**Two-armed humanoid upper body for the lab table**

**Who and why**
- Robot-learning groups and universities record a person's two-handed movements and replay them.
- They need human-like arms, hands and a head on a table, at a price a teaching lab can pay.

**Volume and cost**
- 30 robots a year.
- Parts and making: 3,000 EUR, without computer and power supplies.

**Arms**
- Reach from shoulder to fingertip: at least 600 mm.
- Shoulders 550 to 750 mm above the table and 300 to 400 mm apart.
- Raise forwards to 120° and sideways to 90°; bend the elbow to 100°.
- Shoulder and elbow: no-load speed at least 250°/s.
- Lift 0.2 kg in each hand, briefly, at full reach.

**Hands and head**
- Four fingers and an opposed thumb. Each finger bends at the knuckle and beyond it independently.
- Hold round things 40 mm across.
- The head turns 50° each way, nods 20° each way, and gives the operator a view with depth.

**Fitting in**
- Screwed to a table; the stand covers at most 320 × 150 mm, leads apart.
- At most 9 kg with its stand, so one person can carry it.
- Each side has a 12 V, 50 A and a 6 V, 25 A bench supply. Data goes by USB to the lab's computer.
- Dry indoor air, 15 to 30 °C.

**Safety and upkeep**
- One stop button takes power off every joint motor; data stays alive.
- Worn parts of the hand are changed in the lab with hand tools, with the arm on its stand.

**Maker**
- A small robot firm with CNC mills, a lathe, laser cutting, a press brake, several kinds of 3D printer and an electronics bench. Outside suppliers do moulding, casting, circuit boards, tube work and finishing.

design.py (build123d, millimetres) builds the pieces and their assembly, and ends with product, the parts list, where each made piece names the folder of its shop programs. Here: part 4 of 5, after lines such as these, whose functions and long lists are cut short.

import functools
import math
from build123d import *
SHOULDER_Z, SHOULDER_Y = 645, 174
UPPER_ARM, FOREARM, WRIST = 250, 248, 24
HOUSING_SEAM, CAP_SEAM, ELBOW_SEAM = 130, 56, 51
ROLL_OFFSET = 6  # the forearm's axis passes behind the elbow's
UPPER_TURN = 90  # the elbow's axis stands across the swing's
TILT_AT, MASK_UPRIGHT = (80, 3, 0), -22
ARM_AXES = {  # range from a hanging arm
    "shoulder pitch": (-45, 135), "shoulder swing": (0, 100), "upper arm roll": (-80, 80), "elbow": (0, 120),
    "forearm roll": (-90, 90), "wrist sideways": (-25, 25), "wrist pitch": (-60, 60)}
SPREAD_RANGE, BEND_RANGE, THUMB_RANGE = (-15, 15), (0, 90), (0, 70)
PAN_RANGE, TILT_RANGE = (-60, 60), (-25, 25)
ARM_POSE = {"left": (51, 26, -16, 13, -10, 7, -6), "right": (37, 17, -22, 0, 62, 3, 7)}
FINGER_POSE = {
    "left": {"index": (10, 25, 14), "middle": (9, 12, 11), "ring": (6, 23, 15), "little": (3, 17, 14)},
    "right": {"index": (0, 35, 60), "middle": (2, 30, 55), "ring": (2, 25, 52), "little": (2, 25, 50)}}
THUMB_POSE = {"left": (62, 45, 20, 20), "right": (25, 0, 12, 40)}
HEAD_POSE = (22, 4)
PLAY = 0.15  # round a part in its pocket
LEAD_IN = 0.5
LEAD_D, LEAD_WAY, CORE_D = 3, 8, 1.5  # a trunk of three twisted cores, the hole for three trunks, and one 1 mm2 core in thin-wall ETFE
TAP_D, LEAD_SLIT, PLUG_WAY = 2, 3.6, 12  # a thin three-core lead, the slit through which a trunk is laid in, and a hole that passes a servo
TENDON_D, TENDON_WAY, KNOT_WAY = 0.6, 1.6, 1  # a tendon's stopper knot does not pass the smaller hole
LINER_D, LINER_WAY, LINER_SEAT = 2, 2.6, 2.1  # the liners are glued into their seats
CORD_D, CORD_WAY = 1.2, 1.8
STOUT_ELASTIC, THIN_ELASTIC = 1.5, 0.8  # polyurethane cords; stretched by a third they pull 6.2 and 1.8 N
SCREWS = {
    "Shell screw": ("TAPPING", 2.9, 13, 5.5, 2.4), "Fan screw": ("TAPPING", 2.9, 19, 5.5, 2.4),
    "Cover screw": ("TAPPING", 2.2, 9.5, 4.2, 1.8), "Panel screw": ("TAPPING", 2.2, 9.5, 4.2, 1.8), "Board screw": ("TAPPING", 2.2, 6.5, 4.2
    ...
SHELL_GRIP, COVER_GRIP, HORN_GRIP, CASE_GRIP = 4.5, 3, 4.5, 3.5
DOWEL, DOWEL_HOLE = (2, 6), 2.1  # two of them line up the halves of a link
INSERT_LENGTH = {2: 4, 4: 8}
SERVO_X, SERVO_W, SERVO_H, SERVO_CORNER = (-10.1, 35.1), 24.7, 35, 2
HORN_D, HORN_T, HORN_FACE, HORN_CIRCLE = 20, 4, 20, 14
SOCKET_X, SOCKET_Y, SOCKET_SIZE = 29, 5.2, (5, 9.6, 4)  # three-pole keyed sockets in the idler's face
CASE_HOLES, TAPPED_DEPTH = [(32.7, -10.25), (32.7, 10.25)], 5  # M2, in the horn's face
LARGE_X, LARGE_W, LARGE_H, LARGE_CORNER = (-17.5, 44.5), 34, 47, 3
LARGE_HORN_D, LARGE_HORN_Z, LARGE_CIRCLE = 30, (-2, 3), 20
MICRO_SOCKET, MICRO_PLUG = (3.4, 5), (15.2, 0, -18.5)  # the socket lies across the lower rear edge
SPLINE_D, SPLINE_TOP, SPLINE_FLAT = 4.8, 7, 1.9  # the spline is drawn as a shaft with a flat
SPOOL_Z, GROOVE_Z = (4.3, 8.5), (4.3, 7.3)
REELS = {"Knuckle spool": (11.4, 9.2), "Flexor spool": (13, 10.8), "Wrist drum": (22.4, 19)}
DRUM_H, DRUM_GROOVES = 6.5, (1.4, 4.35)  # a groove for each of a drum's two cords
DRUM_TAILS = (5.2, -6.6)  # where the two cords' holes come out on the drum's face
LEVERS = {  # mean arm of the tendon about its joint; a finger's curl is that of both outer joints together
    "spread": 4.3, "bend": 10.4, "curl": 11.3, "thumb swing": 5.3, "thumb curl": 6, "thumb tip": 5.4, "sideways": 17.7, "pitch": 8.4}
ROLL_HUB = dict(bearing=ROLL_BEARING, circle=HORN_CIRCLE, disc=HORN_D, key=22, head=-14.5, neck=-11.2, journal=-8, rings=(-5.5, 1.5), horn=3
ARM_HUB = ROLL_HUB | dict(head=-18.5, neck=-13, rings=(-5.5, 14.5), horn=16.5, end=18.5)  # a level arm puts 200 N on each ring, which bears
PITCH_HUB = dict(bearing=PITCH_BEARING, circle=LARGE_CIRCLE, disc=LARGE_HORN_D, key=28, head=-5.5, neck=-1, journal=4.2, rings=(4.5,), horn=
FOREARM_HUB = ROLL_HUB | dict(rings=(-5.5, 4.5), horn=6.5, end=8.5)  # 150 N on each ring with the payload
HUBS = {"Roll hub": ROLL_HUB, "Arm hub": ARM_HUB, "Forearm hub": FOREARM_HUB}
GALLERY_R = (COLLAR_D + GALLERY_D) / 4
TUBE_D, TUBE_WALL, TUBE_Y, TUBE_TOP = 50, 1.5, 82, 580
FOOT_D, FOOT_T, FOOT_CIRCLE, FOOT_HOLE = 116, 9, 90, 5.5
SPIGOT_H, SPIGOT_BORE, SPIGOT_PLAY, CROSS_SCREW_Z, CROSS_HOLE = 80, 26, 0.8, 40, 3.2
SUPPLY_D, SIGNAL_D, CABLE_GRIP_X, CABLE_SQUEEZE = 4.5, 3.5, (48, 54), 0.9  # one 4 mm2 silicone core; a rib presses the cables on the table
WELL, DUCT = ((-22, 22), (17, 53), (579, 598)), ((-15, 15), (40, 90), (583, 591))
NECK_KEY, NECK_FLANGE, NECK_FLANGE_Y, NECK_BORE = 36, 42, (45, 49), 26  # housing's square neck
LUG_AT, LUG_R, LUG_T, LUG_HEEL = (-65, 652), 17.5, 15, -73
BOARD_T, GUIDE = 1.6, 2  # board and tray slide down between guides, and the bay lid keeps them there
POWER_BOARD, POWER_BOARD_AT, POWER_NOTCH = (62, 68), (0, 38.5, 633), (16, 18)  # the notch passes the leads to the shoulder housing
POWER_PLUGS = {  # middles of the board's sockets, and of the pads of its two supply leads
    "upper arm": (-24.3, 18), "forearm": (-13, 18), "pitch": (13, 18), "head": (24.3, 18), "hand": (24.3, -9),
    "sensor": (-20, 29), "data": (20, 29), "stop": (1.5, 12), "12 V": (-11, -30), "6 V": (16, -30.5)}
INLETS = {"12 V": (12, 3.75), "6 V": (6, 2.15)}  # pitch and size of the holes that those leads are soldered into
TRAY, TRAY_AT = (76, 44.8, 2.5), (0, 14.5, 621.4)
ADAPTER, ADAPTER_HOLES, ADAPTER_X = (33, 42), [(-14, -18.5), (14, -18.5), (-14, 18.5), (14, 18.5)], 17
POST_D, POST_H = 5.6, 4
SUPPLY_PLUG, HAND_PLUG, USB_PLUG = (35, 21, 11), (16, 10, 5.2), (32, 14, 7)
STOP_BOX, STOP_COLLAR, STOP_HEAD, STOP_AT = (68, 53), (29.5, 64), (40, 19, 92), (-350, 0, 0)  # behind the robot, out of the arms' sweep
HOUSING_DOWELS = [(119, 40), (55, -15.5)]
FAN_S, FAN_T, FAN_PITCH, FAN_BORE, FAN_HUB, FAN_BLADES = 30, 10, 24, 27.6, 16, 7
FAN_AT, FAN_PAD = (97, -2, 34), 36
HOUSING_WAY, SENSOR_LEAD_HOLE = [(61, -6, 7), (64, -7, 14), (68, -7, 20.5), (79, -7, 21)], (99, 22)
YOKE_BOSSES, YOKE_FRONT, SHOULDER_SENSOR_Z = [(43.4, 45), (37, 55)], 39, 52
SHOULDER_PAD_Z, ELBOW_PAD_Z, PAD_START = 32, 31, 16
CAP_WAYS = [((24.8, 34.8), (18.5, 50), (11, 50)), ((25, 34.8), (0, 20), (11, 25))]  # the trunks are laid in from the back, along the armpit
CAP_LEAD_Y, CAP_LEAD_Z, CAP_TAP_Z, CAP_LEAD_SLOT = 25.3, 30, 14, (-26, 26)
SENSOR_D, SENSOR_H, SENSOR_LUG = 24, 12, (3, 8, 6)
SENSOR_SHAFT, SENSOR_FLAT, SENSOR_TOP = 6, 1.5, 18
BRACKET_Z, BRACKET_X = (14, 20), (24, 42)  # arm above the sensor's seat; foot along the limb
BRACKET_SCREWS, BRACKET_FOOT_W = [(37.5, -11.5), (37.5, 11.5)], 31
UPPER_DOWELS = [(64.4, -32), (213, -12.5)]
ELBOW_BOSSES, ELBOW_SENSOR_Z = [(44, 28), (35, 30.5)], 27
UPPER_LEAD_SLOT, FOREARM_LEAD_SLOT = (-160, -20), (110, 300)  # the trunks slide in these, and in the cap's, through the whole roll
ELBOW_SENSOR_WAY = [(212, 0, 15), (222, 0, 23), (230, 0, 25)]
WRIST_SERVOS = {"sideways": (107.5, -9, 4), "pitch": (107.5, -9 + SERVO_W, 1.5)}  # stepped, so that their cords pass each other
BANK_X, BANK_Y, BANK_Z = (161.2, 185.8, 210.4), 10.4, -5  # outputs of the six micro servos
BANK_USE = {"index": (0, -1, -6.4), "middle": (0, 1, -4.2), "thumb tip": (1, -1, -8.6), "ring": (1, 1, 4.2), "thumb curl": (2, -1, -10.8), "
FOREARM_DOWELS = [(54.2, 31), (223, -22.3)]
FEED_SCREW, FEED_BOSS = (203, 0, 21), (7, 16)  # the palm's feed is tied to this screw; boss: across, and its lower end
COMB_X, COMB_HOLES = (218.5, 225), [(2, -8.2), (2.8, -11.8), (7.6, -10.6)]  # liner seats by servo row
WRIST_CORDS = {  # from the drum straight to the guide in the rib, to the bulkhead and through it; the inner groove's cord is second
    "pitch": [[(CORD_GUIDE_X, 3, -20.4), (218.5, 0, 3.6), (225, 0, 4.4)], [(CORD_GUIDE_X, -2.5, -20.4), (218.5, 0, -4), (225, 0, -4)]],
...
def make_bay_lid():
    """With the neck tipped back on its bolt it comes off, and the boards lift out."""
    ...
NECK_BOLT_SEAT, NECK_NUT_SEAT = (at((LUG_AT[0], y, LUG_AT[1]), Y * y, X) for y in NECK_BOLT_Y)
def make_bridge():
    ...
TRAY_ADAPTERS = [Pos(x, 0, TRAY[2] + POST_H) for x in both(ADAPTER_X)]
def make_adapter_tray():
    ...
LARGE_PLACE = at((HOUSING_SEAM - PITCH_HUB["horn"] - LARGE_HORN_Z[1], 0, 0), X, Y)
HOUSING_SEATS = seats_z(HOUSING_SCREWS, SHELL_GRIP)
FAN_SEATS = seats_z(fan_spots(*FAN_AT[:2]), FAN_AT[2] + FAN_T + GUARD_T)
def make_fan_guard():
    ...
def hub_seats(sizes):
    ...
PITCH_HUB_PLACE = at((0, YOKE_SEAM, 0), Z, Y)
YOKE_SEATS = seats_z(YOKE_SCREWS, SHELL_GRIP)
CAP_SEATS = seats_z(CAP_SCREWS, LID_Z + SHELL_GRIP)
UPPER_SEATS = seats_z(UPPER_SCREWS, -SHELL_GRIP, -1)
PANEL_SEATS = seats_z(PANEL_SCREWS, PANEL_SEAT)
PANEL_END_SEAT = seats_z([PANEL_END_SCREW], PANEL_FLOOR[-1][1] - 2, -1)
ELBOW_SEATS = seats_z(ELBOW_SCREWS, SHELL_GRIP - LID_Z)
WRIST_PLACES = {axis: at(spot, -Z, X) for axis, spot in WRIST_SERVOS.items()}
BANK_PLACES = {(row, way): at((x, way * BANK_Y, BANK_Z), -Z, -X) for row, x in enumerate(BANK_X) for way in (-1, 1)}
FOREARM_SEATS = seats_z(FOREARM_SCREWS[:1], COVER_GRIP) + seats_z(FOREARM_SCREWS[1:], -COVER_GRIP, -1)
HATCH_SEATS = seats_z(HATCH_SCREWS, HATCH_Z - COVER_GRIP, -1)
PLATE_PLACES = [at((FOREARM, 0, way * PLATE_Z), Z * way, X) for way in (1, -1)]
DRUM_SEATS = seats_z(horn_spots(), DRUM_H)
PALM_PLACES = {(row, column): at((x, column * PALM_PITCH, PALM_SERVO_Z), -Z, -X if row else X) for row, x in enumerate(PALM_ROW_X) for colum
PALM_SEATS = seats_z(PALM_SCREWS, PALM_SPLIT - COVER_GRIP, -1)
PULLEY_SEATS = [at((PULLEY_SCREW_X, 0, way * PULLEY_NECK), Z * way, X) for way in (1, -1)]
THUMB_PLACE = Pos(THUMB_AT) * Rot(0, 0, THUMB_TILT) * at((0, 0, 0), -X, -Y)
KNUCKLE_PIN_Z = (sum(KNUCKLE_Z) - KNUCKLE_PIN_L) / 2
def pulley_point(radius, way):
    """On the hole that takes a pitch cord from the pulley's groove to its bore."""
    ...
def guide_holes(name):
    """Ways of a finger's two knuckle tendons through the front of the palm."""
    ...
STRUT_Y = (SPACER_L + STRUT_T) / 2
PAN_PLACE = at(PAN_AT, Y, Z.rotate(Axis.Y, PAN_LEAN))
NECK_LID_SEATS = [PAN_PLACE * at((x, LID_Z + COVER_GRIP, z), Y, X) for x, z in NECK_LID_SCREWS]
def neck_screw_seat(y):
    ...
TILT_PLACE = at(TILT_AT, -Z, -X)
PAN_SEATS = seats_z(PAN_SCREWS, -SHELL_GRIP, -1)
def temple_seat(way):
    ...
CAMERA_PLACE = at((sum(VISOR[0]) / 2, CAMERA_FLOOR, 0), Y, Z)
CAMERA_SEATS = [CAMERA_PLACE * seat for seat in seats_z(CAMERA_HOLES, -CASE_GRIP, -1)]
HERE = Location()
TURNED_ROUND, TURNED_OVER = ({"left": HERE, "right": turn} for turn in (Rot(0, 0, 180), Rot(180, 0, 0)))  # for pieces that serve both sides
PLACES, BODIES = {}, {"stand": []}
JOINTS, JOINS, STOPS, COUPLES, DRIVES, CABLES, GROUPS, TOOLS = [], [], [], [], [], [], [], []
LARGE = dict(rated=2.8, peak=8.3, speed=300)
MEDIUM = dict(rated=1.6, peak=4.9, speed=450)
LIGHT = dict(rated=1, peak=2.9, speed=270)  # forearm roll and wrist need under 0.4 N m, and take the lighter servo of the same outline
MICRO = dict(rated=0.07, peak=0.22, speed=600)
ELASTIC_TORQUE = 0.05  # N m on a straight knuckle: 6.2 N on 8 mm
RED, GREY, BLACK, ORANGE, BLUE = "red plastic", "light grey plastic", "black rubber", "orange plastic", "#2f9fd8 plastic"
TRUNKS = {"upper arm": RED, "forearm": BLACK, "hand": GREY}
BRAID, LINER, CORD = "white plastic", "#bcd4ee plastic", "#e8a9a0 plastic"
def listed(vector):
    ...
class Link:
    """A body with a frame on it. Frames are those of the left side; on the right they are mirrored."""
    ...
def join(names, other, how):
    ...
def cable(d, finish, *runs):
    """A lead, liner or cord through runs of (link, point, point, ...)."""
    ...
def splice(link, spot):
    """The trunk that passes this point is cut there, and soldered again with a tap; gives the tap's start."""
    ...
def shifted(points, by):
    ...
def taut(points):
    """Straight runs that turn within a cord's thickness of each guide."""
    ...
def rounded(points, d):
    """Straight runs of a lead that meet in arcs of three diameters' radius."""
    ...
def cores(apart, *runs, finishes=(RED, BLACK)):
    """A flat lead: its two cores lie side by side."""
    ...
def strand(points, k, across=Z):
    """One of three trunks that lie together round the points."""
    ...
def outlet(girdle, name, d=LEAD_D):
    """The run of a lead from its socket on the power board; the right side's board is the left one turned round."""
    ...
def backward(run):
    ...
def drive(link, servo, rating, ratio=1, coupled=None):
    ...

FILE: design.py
class Winch:
    """A servo whose spool or drum winds the tendon of a joint further out."""

    def __init__(self, holder, name, place, reel, turn=0):
        micro = reel != "Wrist drum"
        kind, self.rating, cord = ("Micro servo", MICRO, TENDON_D) if micro else ("Light servo", LIGHT, CORD_D)
        self.radius = (REELS[reel][1] + cord) / 2
        self.reel = holder.hinge(f"{name} winch", f"{name} spool", place, Z, turn if micro else 0)
        self.servo = holder.fit(f"{kind} case", [place]) + self.reel.fit(f"{kind} output")
        if micro:
            self.layers = [self.reel.fit(reel), self.reel.fit("Micro horn"), self.reel.fit("Centre screw", [Pos(0, 0, SPOOL_Z[1])])]
            join(*self.layers[:2], "glue")
        else:
            self.drum = self.reel.at(Pos(0, 0, HORN_FACE) * Rot(0, 0, turn))
            self.layers = [self.drum.fit(reel), self.drum.fit("Drum screw", DRUM_SEATS)]

    def follows(self, link, lever, way=1):
        """The winch turns with a joint at their mean ratio"""
        ratio = round(LEVERS[lever] / self.radius, 2)
        COUPLES.append({"follows": self.reel.joint, "drive": link.joint, "ratio": way * ratio, "cable": True})
        return ratio

    def pulls(self, link, lever, coupled=None):
        drive(link, self.servo, self.rating, self.follows(link, lever), coupled)

    def rim(self, way):
        return self.reel, (0, way * (self.radius + TENDON_D / 4), sum(GROOVE_Z) / 2)

    def toward(self, guide, way):
        """Where a tendon leaves the spool for a guide that is level with its groove."""
        x, y, _ = (self.reel.frame.inverse() * guide).position
        leaves = math.degrees(math.atan2(y, x) + way * math.acos(self.radius / math.hypot(x, y)))
        return self.reel, (*polar(self.radius, leaves), sum(GROOVE_Z) / 2)

    def wrap(self, groove, guide):
        """A wrist cord from its screw down its hole, and round the back of the drum until it points at the guide."""
        z, tail, (x, y, _) = DRUM_GROOVES[groove], DRUM_TAILS[groove], (self.drum.frame.inverse() * guide).position
        way, first = math.copysign(1, -y * tail), 0 if tail > 0 else 180
        leaves = math.degrees(math.atan2(y, x) - way * math.acos(self.radius / math.hypot(x, y)))
        span = way * (way * (leaves - first) % 360)
        return (self.drum, (tail, CORD_D, DRUM_H + CORD_D / 2), (tail, 0, DRUM_H), (*polar(self.radius - CORD_D / 2, first), z),
                *[(*polar(self.radius, first + span * k / 12), z) for k in range(1, 13)])


def load(holder, winches):
    return [*[holder.put(winch.servo, -Z) for winch in winches], *[holder.put(sum(layer, []), -Z) for layer in zip(*[winch.layers for winch in winches])]]


def digit(palm_link, name, place, pose):
    """Knuckle and three segments on their pins. Gives the links, the group, the knuckle's pin and the runs of the flexor tendon."""
    if name == "thumb":
        pieces, lengths, joints = ("Thumb metacarpal", "Thumb segment", "Fingertip"), (KNUCKLE, METACARPAL, THUMB_MIDDLE), ("bend", "curl", "tip")
        links = [palm_link.hinge("thumb swing", "thumb knuckle", place * Rot(0, 0, -THUMB_REST), -Z, pose[0], THUMB_RANGE)]
        angles, limits = pose[1:], THUMB_RANGE
    else:
        pieces, lengths, joints = ("Proximal segment", "Middle segment", "Fingertip"), (KNUCKLE, PROXIMAL, MIDDLE), ("bend", "curl", "tip")
        links = [palm_link.hinge(f"{name} spread", f"{name} knuckle", place, Z, pose[0], SPREAD_RANGE)]
        angles, limits = (*pose[1:], pose[2]), BEND_RANGE
    steps = [links[0].fit("Knuckle")]
    before = steps[0]
    for piece, length, joint, body, angle in zip(pieces, lengths, joints, ("proximal", "middle", "distal"), angles):
        link = links[-1].hinge(f"{name} {joint}", f"{name} {body}", Pos(length, 0, 0), Y, angle, limits)
        bone, pin = link.fit(piece), link.fit("Finger pin", [at((0, -FINGER_PIN_L / 2, 0), Y, X)])
        join(pin, bone, "press")
        STOPS.append({"joint": link.joint, "at": -angle, "between": bone + before})
        steps += [link.put(bone, X, 25), link.put(pin, Y, 20)]
        links.append(link)
        before = bone
    _, first, second, tip = links
    back, top = FINGER_T / 2, [Pos(TIP_INSERT_X, 0, FINGER_T / 2)]
    guide, insert = tip.fit("Guide pin", [at((GUIDE_PIN_AT[0], -GUIDE_PIN[1] / 2, GUIDE_PIN_AT[1]), Y, X)]), tip.fit("Tip insert", top)
    join(guide, bone, "press")
    join(insert, bone, "press")  # a knurled insert, melted in
    steps += [tip.put(guide, Y, 20), tip.put(insert, Z, 15), tip.fasten("Centre screw", top, 15), first.fasten("Cord screw", [Pos(ELASTIC_SCREW_X, 0, back)], 15)]
    if name != "thumb":
        # Two ligaments of tendon braid cross in a figure of eight between equal sheaves, so neither outer joint can lead the other.
        # Each is knotted in the first segment, drawn taut with the finger straight, and hitched under a screw of its own on the tip.
        COUPLES.append({"follows": tip.joint, "drive": second.joint, "ratio": 1, "cable": True})
        steps.append(tip.fasten("Board screw", seats_z(TIP_SCREWS, TIP_SEAT_Z), 15))
        for way in (1, -1):
            y, square, seat = way * tip.hand * LIGAMENT_Y, 90 + LIGAMENT_LEAN, TIP_SEAT_Z + TENDON_D / 2

            def wound(x, start, end):
                return [(u, y, v) for u, v in (polar(LIGAMENT_R, start + (end - start) * k / 4, (x, 0)) for k in range(5))]

            cable(TENDON_D, BRAID, (first, (PROXIMAL - HEEL - POCKET_END, y, 0), (PROXIMAL - JOINT_R, y, 0), *wound(PROXIMAL, 180 + 15 * way, 180 + way * square - angles[1])),
                  (second, *wound(MIDDLE, way * square, 45 + 55 * way - angles[2])), (tip, (FORK - TENDON_D / 2, y, seat), (TIP_SCREWS[0][0] - 2, y, seat)))
    # Polyurethane cords open the digit against its stops: a stout one over each joint that a bare tendon passes on its way further out, and a thin one beyond.
    # A finger curls, and the thumb's tip bends, at 3 N in the tendon, while the joint before holds over 6 N; so each axis moves alone.
    # The cords are fast under the first segment's screw, by knots between the next one's bands, and under the tip's screw.
    groove = back - STOUT_ELASTIC / 2
    over = [Vector(0, 0, groove).rotate(Axis.Y, -angle / 2) for angle in angles]
    if name == "thumb":
        anchor = links[0], *[(THUMB_ELASTIC_X, 0, z) for z in (KNUCKLE_Z[0], KNUCKLE_Z[1] - 2, KNUCKLE_Z[1] - LEAD_IN)]
    else:
        anchor = palm_link.at(place), (ELASTIC_KNOT_X + 1, 0, ELASTIC_ANCHOR_Z - FINGER_Z), (KNUCKLE_R - 1, 0, ELASTIC_ANCHOR_Z - FINGER_Z)
    knot = lengths[2] / 2, 0, groove
    cable(STOUT_ELASTIC, CORD, anchor, (first, over[0] * 1.15, (6, 0, groove), (ELASTIC_SCREW_X - 2, 0, groove)))
    cable(STOUT_ELASTIC if name == "thumb" else THIN_ELASTIC, CORD, (first, (ELASTIC_SCREW_X + 2, 0, groove), (lengths[1] - 4, 0, groove)), (second, over[1], (4, 0, groove), knot))
    cable(THIN_ELASTIC, CORD, (second, knot, (lengths[2] - 4, 0, groove)), (tip, over[2], (4, 0, groove), (TIP_INSERT_X - 2.5, 0, groove)))
    flexor = [(first, (7, 0, FLEXOR_Z), (lengths[1] - 6, 0, FLEXOR_Z)), (second, (5, 0, FLEXOR_Z), (lengths[2] - 6, 0, FLEXOR_Z)),
              (tip, TIP_TENDON_WAY[0], (Vector(TIP_TENDON_WAY[0]) + Vector(TIP_TENDON_WAY[1]) * 9) / 10, (FINGERTIP + 0.2, 0, 3.3), (FINGERTIP - 1.4, 0, groove), (TIP_INSERT_X + 2.2, 0, groove))]
    pin = palm_link.fit("Knuckle pin", [place * Pos(0, 0, KNUCKLE_PIN_Z)])
    return links, palm_link.group(name, steps), pin, flexor

def hand(fore, wrist, palm_link, bank):
    """Palm with its ten servos, the five digits and the wrist link."""
    side = palm_link.side
    frame, cover, link = palm_link.handed("palm"), palm_link.handed("palm cover"), wrist.fit("Wrist link")
    turns = {KNUCKLE_SERVOS["thumb"][0]: SWING_SPOOL_TURN + THUMB_POSE[side][0] * 2 * LEVERS["thumb swing"] / (REELS["Knuckle spool"][1] + TENDON_D)}
    winches = {name: [Winch(palm_link, f"{name} {use}", PALM_PLACES[spot], "Knuckle spool", turns.get(spot, 0)) for use, spot in zip(("side", "knuckle"), spots)]
               for name, spots in KNUCKLE_SERVOS.items()}
    steps = [frame, *load(palm_link, sum(winches.values(), []))]

    def anchored(first, y):
        """A knuckle tendon's end: up through its own hole in the first segment, and tied round the side wall."""
        back, flank = FINGER_T / 2, math.copysign(FINGER_W + TENDON_D, y) / 2
        loop = [(y, 1 - back), (y, back - 1), ((y + flank) / 2, back), (flank, back - FINGER_EDGE), (flank, FINGER_EDGE - back)]
        return first, (ANCHOR_X - LEAD_IN, y, -back - TENDON_D), *[(ANCHOR_X, *spot) for spot in loop]

    def guided(winch, name, way):
        """A thumb cord from its spool straight to its guide, over the lip and down the hole."""
        spot, (low, high), bend = Vector(THUMB_GUIDES[name]), THUMB_GUIDE_Z, THUMB_GUIDE_LIP + TENDON_D / 2
        reel, start = winch.toward(palm_link.frame * Pos(spot), way)
        x, y, _ = (palm_link.frame.inverse() * reel.frame * Pos(start)).position
        back = (Vector(x, y) - spot).normalized()
        lip = [polar(bend, angle, (TENDON_WAY / 2 + THUMB_GUIDE_LIP, high - THUMB_GUIDE_LIP)) for angle in (90, 135, 180)]
        return (reel, start), (palm_link, *[spot + back * r + Z * z for r, z in lip], spot + Z * (low + THUMB_GUIDE_LIP))

    def long_tendon(name, liner, bare):
        """From a forearm spool, in its liner through the wrist, to the digit."""
        row, way, lane = BANK_USE[name]
        y, z = COMB_HOLES[row]
        sleeved = [(fore, (COMB_X[0] + 2, way * y, z), (COMB_X[1], way * y, z), (COMB_X[1] + LINER_RISE[0], way * y, z + LINER_RISE[1])), (wrist, *[(x, lane, high) for x, high in LINER_ARCH]), *liner]
        cable(LINER_D, LINER, *sleeved)
        cable(TENDON_D, BRAID, bank[name].rim(-way), (fore, (COMB_X[0] - 0.5, way * y, z)), *sleeved, *bare)

    for name, (x, y) in FINGERS.items():
        (knuckle, first, second, _), group, pin, flexor = digit(palm_link, name, Pos(x, y, FINGER_Z), FINGER_POSE[side][name])
        join(pin, frame, "press")
        steps += [palm_link.put(group, X, 14), palm_link.put(pin, -Z, 30)]
        # A differential: both spools wind to bend the finger, and turn against each other to spread it. Both tendons only pull, so a free finger
        # spreads with no more than its elastic allows, 21 N mm against 7 of its weight; the peak is reached only on a thing held.
        winches[name][0].pulls(knuckle, "spread", first)
        DRIVES[-1]["rated"] = round(ELASTIC_TORQUE * LEVERS["spread"] / LEVERS["bend"], 3)
        winches[name][0].follows(first, "bend")
        winches[name][1].follows(knuckle, "spread", -1)
        winches[name][1].pulls(first, "bend", knuckle)
        bank[name].pulls(second, "curl", first)
        for winch, (row, column), guide, anchor in zip(winches[name], KNUCKLE_SERVOS[name], guide_holes(name), both(ANCHOR_Y)):
            reel, start = winch.toward(palm_link.frame * Pos(guide[0]), -1 if row and column >= 0 else 1)
            leaves = (palm_link.frame.inverse() * reel.frame * Pos(start)).position
            cable(TENDON_D, BRAID, (reel, start), (palm_link, *taut([leaves, *guide])[1:]), (knuckle, (UNDER_KNUCKLE[0], anchor, UNDER_KNUCKLE[1])), anchored(first, anchor))
        way, lane = math.copysign(1, y), math.copysign(PALM_PITCH / 2, y)
        if abs(y) < PALM_PITCH:
            liner = [(1, lane, -5), (8, lane, -11.5), (PALM_ROW_X[0], lane, -13.5), (28, lane, -15), (44, y * 0.95, LINER_Z)]
        else:
            liner = [(0, lane + way, -6), (8, lane + way, -13.5), (PALM_ROW_X[0], lane, LINER_Z), *[(u, way * v, LINER_Z) for u, v in OUTER_LINER]]
        liner += [(PALM_ROW_X[1], y + way * 0.4, LINER_Z), (PALM_FRONT - 2.4, y, LINER_SEAT_Z)]
        long_tendon(name, [(palm_link, *liner)], [(palm_link, (PALM_FRONT + 1, y, LINER_SEAT_Z + 0.4)), (first, (2, 0, FLEXOR_Z - 0.6)), *flexor])
    # Each knuckle tendon is tied at the digit and threaded long: through its guide, round its spool, under the loose centre screw and out of the window over it.
    # With cover and thumb on, its tail is drawn taut and the screw tightened through that window; it is set again in the same way.
    steps += [palm_link.put(cover, -Z), palm_link.fasten("Cover screw", PALM_SEATS)]

    (knuckle, first, second, tip), group, pin, flexor = digit(palm_link, "thumb", THUMB_PLACE, THUMB_POSE[side])
    join(pin, cover, "press")
    # The swing cord's middle is clamped on its spool before the cover goes on; its two ends are drawn taut against each other outside, under the knuckle's screw.
    clamp_x, clamp_z = THUMB_CORD_SCREW
    steps += [knuckle.put(group, X, 30), knuckle.put(pin, Z, 30), knuckle.fasten("Cord screw", [at((clamp_x, -FINGER_W / 2, clamp_z), -Y, X)], 15)]
    swing, bend = winches["thumb"]
    swing.pulls(knuckle, "thumb swing")
    bend.pulls(first, "bend", knuckle)
    bank["thumb curl"].pulls(second, "thumb curl")
    bank["thumb tip"].pulls(tip, "thumb tip", second)
    wrap, (tie_x, tie_z) = KNUCKLE_R + TENDON_D, THUMB_CORD_HOLE
    under_head = -(FINGER_W + TENDON_D) / 2
    cable(TENDON_D, BRAID, *guided(swing, "out", -1), (knuckle, (0, wrap, tie_z), *[(tie_x, -y, tie_z) for y in both(JOINT_W / 2 + TENDON_D)], (clamp_x, under_head, TENDON_D)))
    cable(TENDON_D, BRAID, *guided(swing, "in", 1), (knuckle, (-1, -wrap, tie_z), (WING_X[0], under_head, 0)))
    cable(TENDON_D, BRAID, *guided(bend, "bend", 1), anchored(first, ANCHOR_Y))
    (near, far), (y, z), hole = LINER_LUG[0], LINER_LUG_AT, THUMB_MIDDLE / 2
    tied = second, (5, 0, FLEXOR_Z), (hole - 1.5, 0, FLEXOR_Z), (hole, 0, FLEXOR_Z + 1.5), (hole, 0, FINGER_T / 2)
    for name, shift, bare in (("thumb curl", -y, [tied]), ("thumb tip", y, flexor[1:])):
        liner = [(carrier, *shifted(points, Y * shift)) for carrier, points in zip((palm_link, knuckle, first), THUMB_LINER)]
        long_tendon(name, [*liner, (first, (near, shift, z), (far - 2.2, shift, z))], [(first, (far + 1, shift, z), (METACARPAL - 6, shift, z)), *bare])

    pitch_pins = [palm_link.fit("Wrist pitch pin", [at(Y * way * PITCH_PIN_SEAT, Y * way, X)]) for way in (1, -1)]
    side_pins = [wrist.fit("Wrist side pin", [at(Z * way * LINK_TOP, Z * way, X)]) for way in (1, -1)]
    join(sum(pitch_pins, []), frame, "press")
    join(sum(side_pins, []), link, "press")
    steps.append(palm_link.put(link, -X))
    for way, pitch_pin, side_pin in zip((1, -1), pitch_pins, side_pins):
        steps += [wrist.put(pitch_pin, Y * way, 35), wrist.put(side_pin, Z * way, 20)]
    steps += [wrist.fasten("Cord screw", seats_z(LINK_SCREWS, LINK_TOP), 20), *[palm_link.fasten("Cord screw", [seat], 20) for seat in PULLEY_SEATS]]

    # The palm's feed goes on from the hand trunk in the same gauge, sags through the wrist, and meets the two rows of servos in their middle.
    plugs = [(PALM_PLACES[row, column] * Pos(MICRO_PLUG)).position for column in range(-2, 3) for row in (column % 2, 1 - column % 2)]
    for a, b in zip(plugs, plugs[1:]):
        cores(Z, (palm_link, a, (sum(PALM_ROW_X) / 2, (a.Y + b.Y) / 2, a.Z), b))
    lane = sum(PALM_LEAD_GROOVE[1]) / 2
    cores(Y, (fore, *PALM_FEED[0]), *[(link, *[(x, lane, z) for x, z in run]) for link, run in zip((wrist, palm_link), PALM_FEED[1:])], finishes=(RED, BLUE))
    return palm_link.group("hand", steps), frame


def roll_drive(parent, child, half, seam, way, piece="Roll hub", kind="Servo", rating=MEDIUM):
    """Hub, pair of bearings and servo of a roll joint, for the half link that they are bedded in; both links have their frames on its axis."""
    sizes, hub_link = HUBS[piece], parent.at(Pos(seam, 0, 0))
    steps, servo_place = [hub_link.fit(piece)], [roll_servo_place(seam, way, sizes)]
    for x, end in zip(sizes["rings"], (-X, X)):
        place = [at((seam + x, 0, 0), X, Z)]
        inner, outer = parent.fit("Roll bearing inner ring", place), child.fit("Roll bearing outer ring", place)
        join(inner, steps[0], "glue")  # a print holds no press fit for long, so the ring is set in epoxy against the collar
        join(outer, half, "glue")
        steps.append(child.put(inner + outer, end, 30))
    servo = child.fit(f"{kind} case", servo_place) + parent.fit(f"{kind} output", servo_place)
    drive(child, servo, rating)
    return child.group(child.joint.split(" ", 1)[1] + " drive", [*steps, child.put(servo, X, 30), hub_link.fasten("Horn screw", hub_seats(sizes), 45)])


def hinge_servo(fork, block):
    place = [Rot(180, 0, 0)]
    servo = block.fit("Servo case", place) + fork.fit("Servo output", place)
    drive(block, servo, MEDIUM)
    return servo


def fork_steps(fork, block, cheek, bracket, pad_z, sensor_z):
    """Horn screws from both sides, then the joint's sensor and its bracket."""
    seat = [Pos(0, 0, sensor_z)]
    can = fork.fit("Joint sensor can", seat)
    join(can, cheek, "glue")  # its lug clocks it and the bracket keeps it down; hot melt takes up the play, and peels off
    return [fork.fasten("Horn screw", horn_seats(0, 1)), fork.fasten("Horn screw", horn_seats(0, -1)),
            fork.put(can + block.fit("Joint sensor shaft", seat)), block.put(block.fit(bracket)),
            block.fasten("Cover screw", seats_z(BRACKET_SCREWS, pad_z + COVER_GRIP)), block.fasten("Centre screw", [Pos(0, 0, sensor_z + BRACKET_Z[1])], 20)]


def winding(x, first, last, offset=0):
    count = max(1, round(abs(last - first) / 20))
    return [gallery_point(x, first + (last - first) * k / count, offset) for k in range(count + 1)]


def arm_leads(girdle, housing, fork, cap, upper, elbow, fore):
    """Three trunks go from the board out of the socket's seam to their plugs, and on through shoulder cap, upper arm and elbow. Gives the plugs."""
    side, roll = girdle.side, ARM_POSE[girdle.side][4]
    socket_z, pitch = SERVO_H / 2 + 2, LEAD_D + 0.1
    upper_plug, fore_plug = (seam + sizes["horn"] + HORN_FACE + socket_z for seam, sizes in ((CAP_SEAM, ARM_HUB), (ELBOW_SEAM, FOREARM_HUB)))
    (x, far_y, z), (_, near_y, _) = WRIST_SERVOS.values()
    near, far = ((x + SOCKET_X, y, z + socket_z) for y in (near_y - SOCKET_Y, far_y - SOCKET_Y))
    plug = {spot: (place * Pos(MICRO_PLUG)).position - Y * 5 * spot[1] for spot, place in BANK_PLACES.items()}

    def rolling_loop(way):
        """A trunk stands still in the elbow's port while the slot passes it; behind the slot it lies in a loop that rolls round the servo's cradle."""
        first, last = ELBOW_LEAD_ANGLE - roll, FOREARM_LEAD_SLOT[0]
        apart, tip = way * math.degrees(pitch / GALLERY_R) / 2, (first + FOREARM_LEAD_SLOT[1]) / 2 - 12
        shift, swing = way * pitch / 2, tip - first
        out = [(0, first + apart), (13 - shift, first + 0.45 * swing + apart), (25, tip + apart)]
        back = [(36 + shift, tip - 20 + apart), (38 + shift, last + 28)]
        return fore, *[gallery_point(ELBOW_SEAM + x, angle) for x, angle in out], *[gallery_point(ELBOW_SEAM + x, angle, 0, FOREARM_LEAD_R) for x, angle in back]

    ends = {"upper arm": [(elbow, *winding(ELBOW_SEAM - 3, 176, 136, ROLL_OFFSET), (40, -5, 22.5), (SOCKET_X, -SOCKET_Y, socket_z))],
            "forearm": [rolling_loop(-1), (fore, *FOREARM_TRUNK, near)],
            "hand": [rolling_loop(1), (fore, (97, -5, 26), (122, 1, 25), (138, 0, 25), (146.5, 0, 21), (149.5, 0, 13))]}
    (spot, heading), (before, after), entry = SHOULDER_PLUG_AT[side], SHOULDER_LOOP[side], sum(CAP_WAYS[0][0]) / 2
    hanging = girdle.at(Pos(spot) * Rot(0, 0, heading))
    places = [Pos(0, 0, k * SHOULDER_PLUG_PITCH) for k in (-1, 0, 1)]
    # The hand's pair is fitted the other way round, so that its 6 V trunk cannot be plugged onto a 12 V one
    plugs = hanging.fit("Shoulder plug", [place * Rot(0, 0, 180 if name == "hand" else 0) for name, place in zip(TRUNKS, places)])
    for k, ((name, finish), place) in enumerate(zip(TRUNKS.items(), places), -1):
        pins, reach = hanging.at(place), SHOULDER_PLUG[0] / 2
        cable(LEAD_D, finish, outlet(girdle, name), (girdle, *strand(SOCKET_LEAD + before, k, X)), (pins, (-reach - 2, 0, 0), (-reach, 0, 0)))
        x, z = entry + k * pitch, k * pitch
        cable(LEAD_D, finish, (pins, (reach, 0, 0), (reach + 2, 0, 0)), (girdle, *strand(after, k, X)),
              (cap, (x, CAP_LEAD_Y, CAP_LEAD_Z), *rounded([(x, CAP_LEAD_Y, CAP_TAP_Z), (x, CAP_LEAD_Y, z), (CAP_SEAM + 4, GALLERY_R, z)], LEAD_D)),
              (upper, *strand(UPPER_TRUNK + ELBOW_LOOP[0], k)), (elbow, *strand(ELBOW_LOOP[1], k)), *ends[name])
    # Taps, soldered to the trunks under heat-shrink: swing, upper-arm roll and on to the elbow sensor, forearm roll, wrist sideways.
    lug = -SENSOR_D / 2 - SENSOR_LUG[0] - 1
    cable(TAP_D, RED, splice(cap, (entry - pitch, CAP_LEAD_Y, CAP_TAP_Z)), (cap, (SOCKET_X - 1, 17, 19), (SOCKET_X, 11, 21.5), (SOCKET_X, SOCKET_Y, socket_z)))
    cable(TAP_D, RED, splice(upper, strand(UPPER_TRUNK, -1)[1]), (upper, (upper_plug, -6, -22), (upper_plug + 1, -25, -16), (upper_plug, -SOCKET_X, -SOCKET_Y)))
    cable(TAP_D, BLACK, (upper, (upper_plug, -SOCKET_X, SOCKET_Y), (118, -17, 9), (135, -7, 11), (170, 0, 11), *ELBOW_SENSOR_WAY, (UPPER_ARM + lug, 0, ELBOW_SENSOR_Z + 2)))
    cable(TAP_D, RED, splice(fore, FOREARM_TRUNK[0]), (fore, (95, 12, 24.5), (fore_plug - 1.5, SOCKET_X - 2, 18), (fore_plug - LEAD_IN, SOCKET_X, SOCKET_Y)))
    cable(TAP_D, RED, splice(fore, FOREARM_TRUNK[-1]), (fore, (130, -3, 23.5), far))
    for row in range(len(BANK_X)):
        cores(Z, (fore, plug[row, 1], plug[row, -1]))
        if row:
            cores(Z, (fore, *[(plug[k, 1].X, 0, plug[k, 1].Z - 2) for k in (row - 1, row)]))
    # Pitch servo, fan and shoulder sensor are reached through the housing's neck; the servo has a tap to each of its two sockets.
    branch, back = (NECK_FLANGE_Y[1], -8, 0), LARGE_PLACE.position.X - LARGE_H
    cable(LEAD_D, RED, outlet(girdle, "pitch"), (housing, branch))
    for z in both(SOCKET_Y):
        cable(TAP_D, RED, (housing, branch, (back - 4, -SOCKET_Y, z), (back, -SOCKET_Y, z)))
    cable(TAP_D, RED, outlet(girdle, "sensor", TAP_D), (housing, (52, -10, 0), *HOUSING_WAY, (88, 12, 21), (*SENSOR_LEAD_HOLE, 28), (*SENSOR_LEAD_HOLE, 44), *SENSOR_LOOP[side]),
          (fork, (lug - 6, 8, SHOULDER_SENSOR_Z + 6), (lug, 0, SHOULDER_SENSOR_Z + 4)))
    cores(Y, splice(housing, HOUSING_WAY[-1]), (housing, (FAN_AT[0] - 6, -4, 23), (*FAN_AT[:2], FAN_AT[2] - 1)))
    return plugs


def arm(girdle):
    """One arm from the hand inward; gives the group that is laid into the girdle, and the plugs of its trunks."""
    side = girdle.side
    pose = dict(zip(ARM_AXES, ARM_POSE[side]))

    def axis(parent, joint, body, place, about):
        return parent.hinge(joint, body, place, about, pose[joint], ARM_AXES[joint])

    housing = girdle.at(at((0, 0, SHOULDER_Z), -X, Y))
    fork = axis(housing, "shoulder pitch", "yoke", Pos(SHOULDER_Y, 0, 0) * Rot(0, 0, 90), Y)
    cap = axis(fork, "shoulder swing", "shoulder cap", HERE, -Z)
    upper = axis(cap, "upper arm roll", "upper arm", Rot(UPPER_TURN, 0, 0), X)
    elbow = axis(upper, "elbow", "elbow block", Pos(UPPER_ARM, 0, 0), -Z)
    fore = axis(elbow, "forearm roll", "forearm", Pos(0, ROLL_OFFSET, 0), X)
    wrist = axis(fore, "wrist sideways", "wrist link", Pos(FOREARM, 0, 0), -Z)
    palm_link = axis(wrist, "wrist pitch", "palm", Pos(WRIST, 0, 0), Y)

    bank = {name: Winch(fore, f"{name} flexor", BANK_PLACES[row, way], "Flexor spool") for name, (row, way, _) in BANK_USE.items()}
    hand_group, palm_frame = hand(fore, wrist, palm_link, bank)
    TOOLS.append({"on": palm_frame[0], "at": listed(palm_link.point(GRIP_AT)), "payload_kg": 0.2})
    drums = {name: Winch(fore, f"wrist {name}", place, "Wrist drum", DRUM_TURN[name]) for name, place in WRIST_PLACES.items()}
    drums["sideways"].pulls(wrist, "sideways")
    drums["pitch"].pulls(palm_link, "pitch")
    for k, way in enumerate((1, -1)):
        rim, (x, y, z), (screw_x, screw_y) = PULLEY_CORE + CORD_D * 0.75, LINK_CORD_AT, LINK_SCREWS[1]
        knot, tail = (LINK_KNOT[0], -way * y, LINK_KNOT[1]), LINK_TOP + CORD_D / 2
        ends = {"sideways": [(wrist, *taut([(x, -way * y, z), knot, (LINK_TAIL_X, -way * y, tail), (screw_x + 2, -way * screw_y, tail)]))],
                "pitch": [(wrist, *[(x, 0, way * PIN_EYE_Z) for x in both(WRIST_PIN_D / 2)]),
                          (palm_link, (-1, 0, way * rim), (1, 0, way * rim), pulley_point(PULLEY_CORE - 1, way), pulley_point(PULLEY_KNOT_D / 4, way))]}
        for name, drum in drums.items():
            wrap = drum.wrap(1 - k, fore.frame * Pos(WRIST_CORDS[name][k][0]))
            leaves = (fore.frame.inverse() * drum.drum.frame * Pos(wrap[-1])).position
            cable(CORD_D, CORD, wrap, (fore, *taut([leaves, *WRIST_CORDS[name][k]])[1:]), *ends[name])

    plates = [[fore.at(place).put(fore.fit("Wrist plate", [place])), fore.fasten("Cover screw", on_board(place, PLATE_SCREWS, PLATE_T))] for place in PLATE_PLACES]
    cover, eyelets = fore.handed("forearm cover"), fore.fit("Cord eyelet", [at((x - 1, y, z), -X, Z) for x, y, z in EYELETS])
    join(eyelets, cover, "glue")
    cover = fore.group("forearm cover with eyelets", [cover, {"put": eyelets, "path": [listed(fore.way(move)) for move in ((-6, 0, 0), (-6, 0, 40))]}])
    frame = fore.handed("forearm frame")
    forearm_group = fore.group("forearm and hand", [
        frame, fore.dowel(frame, FOREARM_DOWELS), fore.put(roll_drive(elbow.at(Pos(0, ROLL_OFFSET, 0)), fore, frame, ELBOW_SEAM, Y, "Forearm hub", "Light servo", LIGHT), -Z),
        *load(fore, list(drums.values())), *load(fore, list(bank.values())), fore.put(cover, -Z),
        fore.fasten("Cover screw", FOREARM_SEATS[:1]), fore.fasten("Cover screw", FOREARM_SEATS[1:]), *plates[0], fore.put(hand_group, -Z), *plates[1],
        fore.put(fore.handed("forearm hatch"), -Z), fore.fasten("Panel screw", HATCH_SEATS), fore.fasten("Board screw", [Pos(FEED_SCREW)], 20)])

    elbow_fork = upper.at(Pos(UPPER_ARM, 0, 0))
    elbow_group = elbow.group("lower arm", [
        elbow.handed("elbow block"), elbow.put(hinge_servo(elbow_fork, elbow), -Z), elbow.put(forearm_group, -Z),
        elbow.put(elbow.handed("elbow lid"), -Z), elbow.fasten("Shell screw", ELBOW_SEATS), elbow.fasten("Case screw", case_seats())])

    outer = upper.handed("upper arm outer")
    upper_group = upper.group("arm below the shoulder", [
        outer, upper.put(upper.handed("arm panel")), upper.fasten("Panel screw", PANEL_SEATS), upper.fasten("Board screw", PANEL_END_SEAT),
        upper.dowel(outer, UPPER_DOWELS), upper.put(roll_drive(cap, upper, outer, CAP_SEAM, -Y, "Arm hub"), -Z), upper.put(elbow_group, -Z, 80),
        upper.put(upper.handed("upper arm inner"), -Z), upper.fasten("Shell screw", UPPER_SEATS),
        *fork_steps(elbow_fork, elbow, outer, "Elbow bracket", ELBOW_PAD_Z, ELBOW_SENSOR_Z)])

    hub_link, bearing_place = fork.at(PITCH_HUB_PLACE), [at((x, 0, 0), X, Z) for x in PITCH_HUB["rings"]]
    pitch_hub, inner = hub_link.fit("Pitch hub"), hub_link.fit("Pitch bearing inner ring", bearing_place)
    outer_ring = housing.fit("Pitch bearing outer ring", [at((HOUSING_SEAM - x, 0, 0), -X, Z) for x in PITCH_HUB["rings"]])
    servo = housing.fit("Large servo case", [LARGE_PLACE]) + hub_link.fit("Large servo output", [at((PITCH_HUB["horn"] + LARGE_HORN_Z[1], 0, 0), -X, Y)])
    join(inner, pitch_hub, "glue")
    drive(fork, servo, LARGE)
    pitch_group = fork.group("shoulder pitch drive", [
        pitch_hub, hub_link.put(inner + outer_ring, -X, 30), hub_link.put(servo, X, 30), hub_link.fasten("Horn screw", hub_seats(PITCH_HUB), 35)])

    back, housing_back = fork.handed("yoke back"), housing.handed("housing back")
    join(outer_ring, housing_back, "glue")
    dowelled = housing.group("housing back with dowels", [housing_back, housing.dowel(housing_back, HOUSING_DOWELS)])
    fan = housing.fit("Fan frame", [Pos(FAN_AT)]) + housing.fit("Fan rotor" if side == "left" else "Teal fan rotor", [Pos(FAN_AT)])
    plugs = arm_leads(girdle, housing, fork, cap, upper, elbow, fore)
    return cap.group("arm", [
        cap.handed("shoulder cap"), cap.put(hinge_servo(fork, cap)), cap.fasten("Case screw", case_seats()), cap.put(upper_group),
        cap.put(cap.handed("shoulder lid")), cap.fasten("Shell screw", CAP_SEATS),
        fork.put(fork.handed("yoke front"), -Z), fork.put(pitch_group), fork.put(back), fork.put(fork.fit("Yoke key", [TURNED_OVER[side]]), -X, 30), fork.fasten("Shell screw", YOKE_SEATS),
        *fork_steps(fork, cap, back, "Shoulder bracket", SHOULDER_PAD_Z, SHOULDER_SENSOR_Z),
        housing.put(housing.handed("housing front"), -Z), housing.put(dowelled), housing.fasten("Shell screw", HOUSING_SEATS),
        housing.put(fan, Z, 30), housing.put(housing.fit("Fan guard", [Pos(FAN_AT) * Pos(0, 0, FAN_T)]), Z, 30), housing.fasten("Fan screw", FAN_SEATS)]), plugs

def column(girdle):
    """Foot, tube and socket of one side, with the boards in the socket's bay."""
    on_axis = girdle.at(Pos(0, TUBE_Y, 0))
    socket, tube, foot, shell = girdle.handed("socket"), on_axis.fit("Tube"), on_axis.fit("Foot"), girdle.fit("Socket shell", [TURNED_ROUND[girdle.side]])
    join(tube, foot, "glue")  # epoxy fills the play that the raw bore needs
    inserts = [girdle.fasten("Insert", seats, 20) for seats in (CLAMP_INSERTS, BRIDGE_INSERTS)]
    join(inserts[0]["put"] + inserts[1]["put"], socket, "press")  # knurled inserts, melted in
    tray = girdle.at(TRAY_PLACE)
    adapters = girdle.group("tray with adapters", [
        tray.fit("Adapter tray"), tray.put(tray.fit("Bus adapter", TRAY_ADAPTERS)),
        tray.fasten("Board screw", [seat for place in TRAY_ADAPTERS for seat in on_board(place, ADAPTER_HOLES)])])

    def riser(d, lane, gate):
        """Under the foot's rib in its lane, up the tube, and along the duct at its gate."""
        low, duct = CABLE_SQUEEZE * d / 2, DUCT[2][0] + d / 2 + PLAY
        inside = 0.8 * lane if d < SUPPLY_D else lane
        return (on_axis, (FOOT_D / 2 + 5, lane, low), *rounded([(CABLE_GRIP_X[0] - 4, lane, low), (0, inside, d / 2), (0, inside, SPIGOT_H + 10)], d),
                (-gate, -10, TUBE_TOP / 2), *rounded([(gate, 4, TUBE_TOP - 60), (gate, 4, duct), (gate, -33, duct)], d))

    def soldered(x, y, d):
        """A supply lead lies up the board's face to its pad."""
        x, face, z = girdle.hand * x, POWER_BOARD_AT[1] - BOARD_T - d / 2, POWER_BOARD_AT[2] + y
        return girdle, (x, face + 3, z - 14), (x, face - 1, z)

    plugs = girdle.fit("Supply plug", [Pos(PLUG_X, TUBE_Y, 0)]) + girdle.fit("Hand supply plug", [Pos(PLUG_X, TUBE_Y + HAND_PLUG_Y, 0)])
    x, y = POWER_PLUGS["12 V"]
    for way, finish in ((-1, RED), (1, BLACK)):
        lane = way * (SUPPLY_D + 0.1) / 2
        cable(SUPPLY_D, finish, (on_axis, (PLUG_X, lane, SUPPLY_PLUG[2] / 2)), riser(SUPPLY_D, lane, girdle.hand * (lane + x / 2)), soldered(x + way * INLETS["12 V"][0] / 2, y, SUPPLY_D))
    cable(SIGNAL_D, BLACK, (on_axis, (PLUG_X, HAND_PLUG_Y, HAND_PLUG[2] / 2)), riser(SIGNAL_D, -FOOT_LANES[0], 4 * girdle.hand), soldered(*POWER_PLUGS["6 V"], SIGNAL_D))
    for lane, way, y in zip(FOOT_LANES, (-1, 1), USB_PLUG_Y):
        plugs += girdle.fit("USB plug", [Pos(PLUG_X, TUBE_Y + y, 0)])
        x, top, face = way * ADAPTER_X, TRAY_AT[2] + ADAPTER[1] / 2, TRAY_AT[1] - TRAY[2] - POST_H - BOARD_T - 2.5
        cable(SIGNAL_D, BLACK, (on_axis, (PLUG_X, y, USB_PLUG[2] / 2)), riser(SIGNAL_D, lane, 12.5 * way),
              (girdle, (way * 14, 32, 588), (way * 20, 22, 600), (way * 32, 21, 611), (way * 32, 23, top - 6), (way * 32, 23, top + 2), (way * 24.5 - 2.7, 13.5, top + 14), (x - 5.5, face, top + 3), (x - 5.5, face, top + 1)))
        cable(TAP_D, GREY, outlet(girdle, "data"), (girdle, ((2 * x + girdle.hand * POWER_PLUGS["data"][0]) / 3 + 4, face + 2, top + 15), (x + 5.5, face, top + 1)))
    stop = (STOP_AT[0] + STOP_BOX[0] / 2, STOP_LEAD[0][1], 14)
    cable(SIGNAL_D, BLACK, (girdle, stop, (stop[0] + 25, stop[1], 8), *STOP_LEAD), riser(SIGNAL_D, -FOOT_LANES[1], 8 * girdle.hand),
          (girdle, (15 * girdle.hand, 29, 593)), backward(outlet(girdle, "stop", SIGNAL_D)))
    return [girdle.put(foot), girdle.put(tube, Z, 100), *[on_axis.fasten("Foot screw", [seat], 25) for seat in CROSS_SEATS],
            girdle.put(girdle.group("socket with inserts", [socket, *inserts]), Z, 200), girdle.put(shell, Y),
            girdle.fasten("Socket nut", SOCKET_NUTS, 70), girdle.fasten("Socket screw", SOCKET_HEADS),
            girdle.put(girdle.fit("Power board", [POWER_PLACE * TURNED_ROUND[girdle.side]])), girdle.put(adapters), girdle.put(plugs)]


def head(stand):
    """Neck struts, neck block, pan housing and mask; gives the group that is bolted into the bridge."""
    neck = Link("head", stand.body, PAN_PLACE)
    pan = neck.hinge("pan", "pan housing", HERE, X, HEAD_POSE[0], PAN_RANGE)
    face = pan.hinge("tilt", "mask", Pos(TILT_AT) * Rot(0, 0, MASK_UPRIGHT), Z, HEAD_POSE[1], TILT_RANGE)
    servo = pan.fit("Servo case", [TILT_PLACE]) + face.fit("Servo output", [Rot(180, 0, 0)])
    drive(face, servo, MEDIUM)
    mask = face.group("mask with camera", [face.fit("Mask"), face.put(face.fit("Camera", [CAMERA_PLACE]), Y), face.fasten("Case screw", CAMERA_SEATS)])
    half = pan.fit("Pan housing left")
    steps = [half, pan.dowel(half, PAN_DOWELS), pan.put(roll_drive(neck.at(Rot(90, 0, 0)), pan, half, 0, Y), -Z), pan.put(servo, -Z),
             pan.put(pan.fit("Pan housing right"), -Z), pan.fasten("Shell screw", PAN_SEATS)]
    for way in (1, -1):
        steps += [face.put(face.fit("Head link", [at(Z * way * HORN_FACE, Z * way, X * way)]), Z * way, 30), face.fasten("Horn screw", horn_seats(0, way), 50)]
    steps += [face.put(mask, Y, 100), *[face.fasten("Cover screw", [temple_seat(way)], 20) for way in (1, -1)]]
    top = face.group("above the neck", steps)

    y, z = PAN_LEAD_HOLE
    pan_plug = ROLL_HUB["horn"] + HORN_FACE + SERVO_H / 2 + 2

    def to_tilt(way):
        return pan, (64, -16 + way, 27), (55.5, TILT_AT[1] + way * SOCKET_Y - 3, 24.5), (TILT_AT[0] - SOCKET_X, TILT_AT[1] + way * SOCKET_Y, SERVO_H / 2 + 1.5)

    # The head's trunk comes up between the struts, hangs in a loop at the temple, and ends at the tilt servo; a tap goes on to the pan servo.
    cable(LEAD_D, ORANGE, outlet(stand, "head"), (stand, *NECK_LEAD), (pan, (-12, 4, 34), (1, -1, 42), (45, 0, 44)), (face, *TEMPLE_LOOP), to_tilt(1))
    cable(TAP_D, ORANGE, (pan, (pan_plug, SOCKET_X, SOCKET_Y), (pan_plug, SOCKET_X - 2, 14), (41, 22, 19), (34, 14, 22), (13, y, z), (-2, y, z), (-9, 8, 34), (0, 9, 42), (28, 13, 44)),
          (face, *CROWN_LOOP), to_tilt(-1))
    cable(4, BLACK, (face, CAMERA_PLACE.position, *HEAD_USB_LOOP), (pan, (80, -23, -2), (58, -36, -10), (22, -39, -18)), (stand, *HEAD_USB_DROP))

    struts = [stand.fit("Neck strut", [Pos(0, y, 0)]) for y in both(STRUT_Y)]
    return face.group("and neck", [
        stand.fit("Neck block"), stand.put(struts[0] + struts[1], NECK_WAY_IN, 30), stand.fasten("Shell screw", [neck_screw_seat(y) for y in both(STRUT_Y)], 25),
        neck.put(top, Y, 80), neck.put(stand.fit("Neck lid"), Z, 100), stand.fasten("Cover screw", NECK_LID_SEATS, 14)])


def robot():
    sides = [Link(side, "stand") for side in ("left", "right")]
    stand, steps = sides[0], []
    for girdle in sides:
        steps += column(girdle)
    steps += [stand.put(stand.fit("Bridge"), -X), stand.fasten("Bridge screw", BRIDGE_SEATS)]
    for girdle in sides:
        limb, plugs = arm(girdle)
        steps += [girdle.put(limb, Z, 100), girdle.put(girdle.fit("Clamp cap", [TURNED_ROUND[girdle.side]])), girdle.fasten("Clamp screw", CLAMP_SEATS), girdle.put(plugs, -X)]
    steps += [stand.put(stand.fit("Bay lid")), stand.fasten("Panel screw", LID_SEATS)]
    spacers = stand.fit("Neck spacer", [at((LUG_AT[0], 2 * STRUT_Y * k, LUG_AT[1]), Y, X) for k in (-1, 0, 1)])
    steps += [stand.put(head(stand), Z, 100), stand.put(spacers, -X), stand.fasten("Neck nut", [NECK_NUT_SEAT], 15), stand.fasten("Neck bolt", [NECK_BOLT_SEAT], 85),
              stand.put(stand.fit("USB plug", [at((HEAD_USB_DROP[-1][0], 0, 0), Z, -X)])),
              stand.put(stand.fit("Stop box", [Pos(STOP_AT)]) + stand.fit("Stop button", [Pos(STOP_AT)]))]
    return GROUPS + [{"put": steps[0]["put"]}] + steps[1:]


def copies(name, piece):
    return [place * piece for place in PLACES[name]]


def made(name, material, finish):
    return {"folder": name.lower().replace(" ", "_"), "material": material, "finish": finish}


def unit(name, material, finish, grams, *threads):
    """A part of a bought unit; its tapped holes are (d, pitch, spot, from z, to z)."""
    piece = {"bought": name, "material": material, "finish": finish, "grams": grams}
    if threads:
        piece["threads"] = [{"male": False, "d": d, "pitch": pitch, "from": [*spot, start], "to": [*spot, end]} for d, pitch, spot, start, end in threads]
    return piece


def pieces():
    black, red = "#2b292e plastic", "#cf1424 plastic"
    # What the shoulder swings is ASA, which is the lightest and bears the servos' heat best.
    # The upper arm's long halves would warp in it; they are PETG, like the other pieces on servos or under steady load. The rest is PLA.
    handed = {"PETG": ["housing back", "housing front", "yoke back", "yoke front", "socket", "upper arm outer", "upper arm inner"], "PLA": [],
              "ASA": ["shoulder cap", "shoulder lid", "elbow block", "elbow lid", "forearm frame", "forearm cover", "forearm hatch", "palm", "palm cover"]}
    shared = {"PETG": ["Socket shell", "Clamp cap", "Bay lid", "Yoke key", "Pitch hub", "Pan housing left", "Pan housing right", "Adapter tray", "Neck strut"],
              "ASA": ["Arm hub", "Forearm hub", "Roll hub", "Elbow bracket", "Wrist drum", "Wrist plate", "Wrist link", "Knuckle spool", "Flexor spool", "Knuckle", "Proximal segment",
                      "Middle segment", "Thumb metacarpal", "Thumb segment", "Fingertip"],
              "PLA": ["Fan guard", "Shoulder bracket", "Neck spacer", "Neck block", "Neck lid", "Head link", "Mask"]}
    out = {name: made(name, material, black) for material in shared for name in shared[material] + [f"{side} {piece}" for piece in handed[material] for side in ("Left", "Right")]}
    out |= {name: made(name, material, red) for name, material in (("Foot", "PETG"), ("Bridge", "PLA"), ("Left arm panel", "ASA"), ("Right arm panel", "ASA"))}
    out |= {kind: {"bought": f"{standard} {'' if standard == 'TAPPING' else 'M'}{d}x{length}"} for kind, (standard, d, length, *_) in SCREWS.items()}
    out["Cord screw"]["finish"] = "brass"
    for kind in ("Fan screw", "Shell screw", "Panel screw", "Bridge screw", "Neck bolt"):
        out[kind]["finish"] = "blackened steel"
    large = "bus servo 12 V 8 A, brushless, steel gears, 12-bit encoder, 8.3 N m"
    medium = "bus servo 12 V 4 A, coreless, steel gears 345:1, 12-bit encoder, 4.9 N m"
    light = "bus servo 12 V 2.7 A, plastic case, metal gears 345:1, 12-bit encoder, 2.9 N m"
    horns = [(3, 0.5, spot, way * HORN_FACE, way * (HORN_FACE - HORN_T)) for spot in horn_spots() for way in (1, -1)]
    micro = "micro bus servo 6 V, metal gears, 300 deg, 0.22 N m"
    sensor = "rotary angle sensor, 24 mm can, 6 mm D shaft, on the servo bus"
    fan, stop = "axial fan 30 x 30 x 10, 12 V, 7 m3/h", "latching mushroom stop button in a desk box, two NC contacts, 3 A"
    roll, pitch = "sealed ball bearing 6706-2RS, 30 x 37 x 4", "sealed double-row angular contact ball bearing 3808-2RS, 40 x 52 x 10"
    return out | {
        "Tube": made("Tube", "stainless steel 304", "polished stainless steel"),
        "Wrist pitch pin": made("Wrist pitch pin", "aluminium 7075-T6", "anodised aluminium"),
        "Wrist side pin": made("Wrist side pin", "aluminium 7075-T6", "anodised aluminium"),
        "Power board": made("Power board", "FR4", "green plastic"),
        "Large servo case": unit(large, "aluminium", "black anodised aluminium", 195),
        "Large servo output": unit(large, "steel", "steel", 20, *[(3, 0.5, spot, *LARGE_HORN_Z[::-1]) for spot in horn_spots(LARGE_CIRCLE)]),
        "Servo case": unit(medium, "aluminium", "dark grey paint", 66, *[(2, 0.4, spot, SERVO_H / 2, SERVO_H / 2 - TAPPED_DEPTH) for spot in CASE_HOLES]),
        "Servo output": unit(medium, "steel", "steel", 9, *horns),
        "Light servo case": unit(light, "pa6, glass-filled", "black plastic", 46),
        "Light servo output": unit(light, "steel", "steel", 9, *horns[::2]),
        "Micro servo case": unit(micro, "pa6, glass-filled", "black plastic", 12.3),
        "Micro servo output": unit(micro, "brass", "brass", 0.7, (2, 0.4, (0, 0), SPLINE_TOP, SPLINE_TOP - 5)),
        "Micro horn": unit("micro servo horn, its two arms clipped to 11 mm", "pa6", "white plastic", 0.15),
        "Cord eyelet": unit("flanged ceramic cord eyelet 3.6 x 1.8 x 4", "ceramic", "white plastic", 0.15),
        "Joint sensor can": unit(sensor, "steel", "zinc steel", 9),
        "Joint sensor shaft": unit(sensor, "brass", "brass", 2, (2, 0.4, (0, 0), SENSOR_TOP, SENSOR_TOP - 5)),
        "Roll bearing outer ring": unit(roll, "bearing steel", "ground steel", 3.6),
        "Roll bearing inner ring": unit(roll, "bearing steel", "ground steel", 4),
        "Pitch bearing outer ring": unit(pitch, "bearing steel", "ground steel", 20),
        "Pitch bearing inner ring": unit(pitch, "bearing steel", "ground steel", 22),
        "Fan frame": unit(fan, "pbt, glass-filled", "black plastic", 5.2),
        "Fan rotor": unit(fan, "pbt, glass-filled", "black plastic", 3.6),
        "Teal fan rotor": unit(fan, "pbt, glass-filled", "#17a9a6 plastic", 3.6),
        "Bus adapter": unit("USB serial bus servo adapter board 42 x 33, 5 V", "FR4", "black plastic", 9),
        "Camera": unit("USB stereo camera module, 60 mm base, 5 V 0.3 A", "abs", "black plastic", 20, *[(2, 0.4, spot, 0, TAPPED_DEPTH) for spot in CAMERA_HOLES]),
        "Shoulder plug": unit("MR30 three-pole plug and socket, mated, keyed, 15 A", "pa6", "yellow plastic", 2.5),
        "Hand supply plug": unit("XT30 plug, keyed, 15 A", "pa6", "yellow plastic", 1),
        "Supply plug": unit("XT90 plug, keyed, 40 A, 90 A peak", "pa6", "black plastic", 10),
        "USB plug": unit("USB-A plug, moulded", "pvc", "black plastic", 5),
        "Stop box": unit(stop, "abs", "yellow plastic", 125),
        "Stop button": unit(stop, "pa6", "red plastic", 14),
        "Finger pin": unit(f"coiled spring pin ISO 8750 {FINGER_PIN_D} x {FINGER_PIN_L}", "spring steel", "steel", 0.3),
        "Knuckle pin": unit(f"coiled spring pin ISO 8750 {KNUCKLE_PIN_D} x {KNUCKLE_PIN_L}", "spring steel", "steel", 0.6),
        "Guide pin": unit("half-length grooved pin ISO 8745 {} x {}".format(*GUIDE_PIN), "steel", "steel", 0.14),
        "Dowel": {"bought": "ISO2338 {}x{}".format(*DOWEL)},
        "Insert": {"bought": f"INSERT M4x{INSERT_LENGTH[4]}"},
        "Tip insert": {"bought": f"INSERT M2x{INSERT_LENGTH[2]}"},
        "Socket nut": {"bought": "ISO10511 M3"},
        "Neck nut": {"bought": "ISO10511 M4"}}


def posture(side, angles, grip):
    move = {f"{side} {joint}": angle - drawn for joint, angle, drawn in zip(ARM_AXES, angles, ARM_POSE[side])}
    for (name, drawn), fan in zip(FINGER_POSE[side].items(), (-9, -3, 3, 9)):
        move |= {f"{side} {name} {joint}": angle - was for joint, angle, was in zip(("spread", "bend", "curl"), (fan * (1 - grip), 55 * grip, 50 * grip), drawn)}
    return move | {f"{side} thumb {joint}": angle * grip - was for joint, angle, was in zip(("swing", "bend", "curl", "tip"), (55, 15, 25, 30), THUMB_POSE[side])}


def gaze(pan, tilt):
    return {"head pan": pan - HEAD_POSE[0], "head tilt": tilt - HEAD_POSE[1]}


if __name__ == "__main__":
    order = robot()
    assembly = Compound(children=[
        *copies("Foot", make_foot()),  # Foot
        *copies("Socket shell", make_socket_shell()),  # Socket shell
        *copies("Clamp cap", make_clamp_cap()),  # Clamp cap
        *copies("Bay lid", make_bay_lid()),  # Bay lid
        *copies("Bridge", make_bridge()),  # Bridge
        *copies("Adapter tray", make_adapter_tray()),  # Adapter tray
        *copies("Fan guard", make_fan_guard()),  # Fan guard
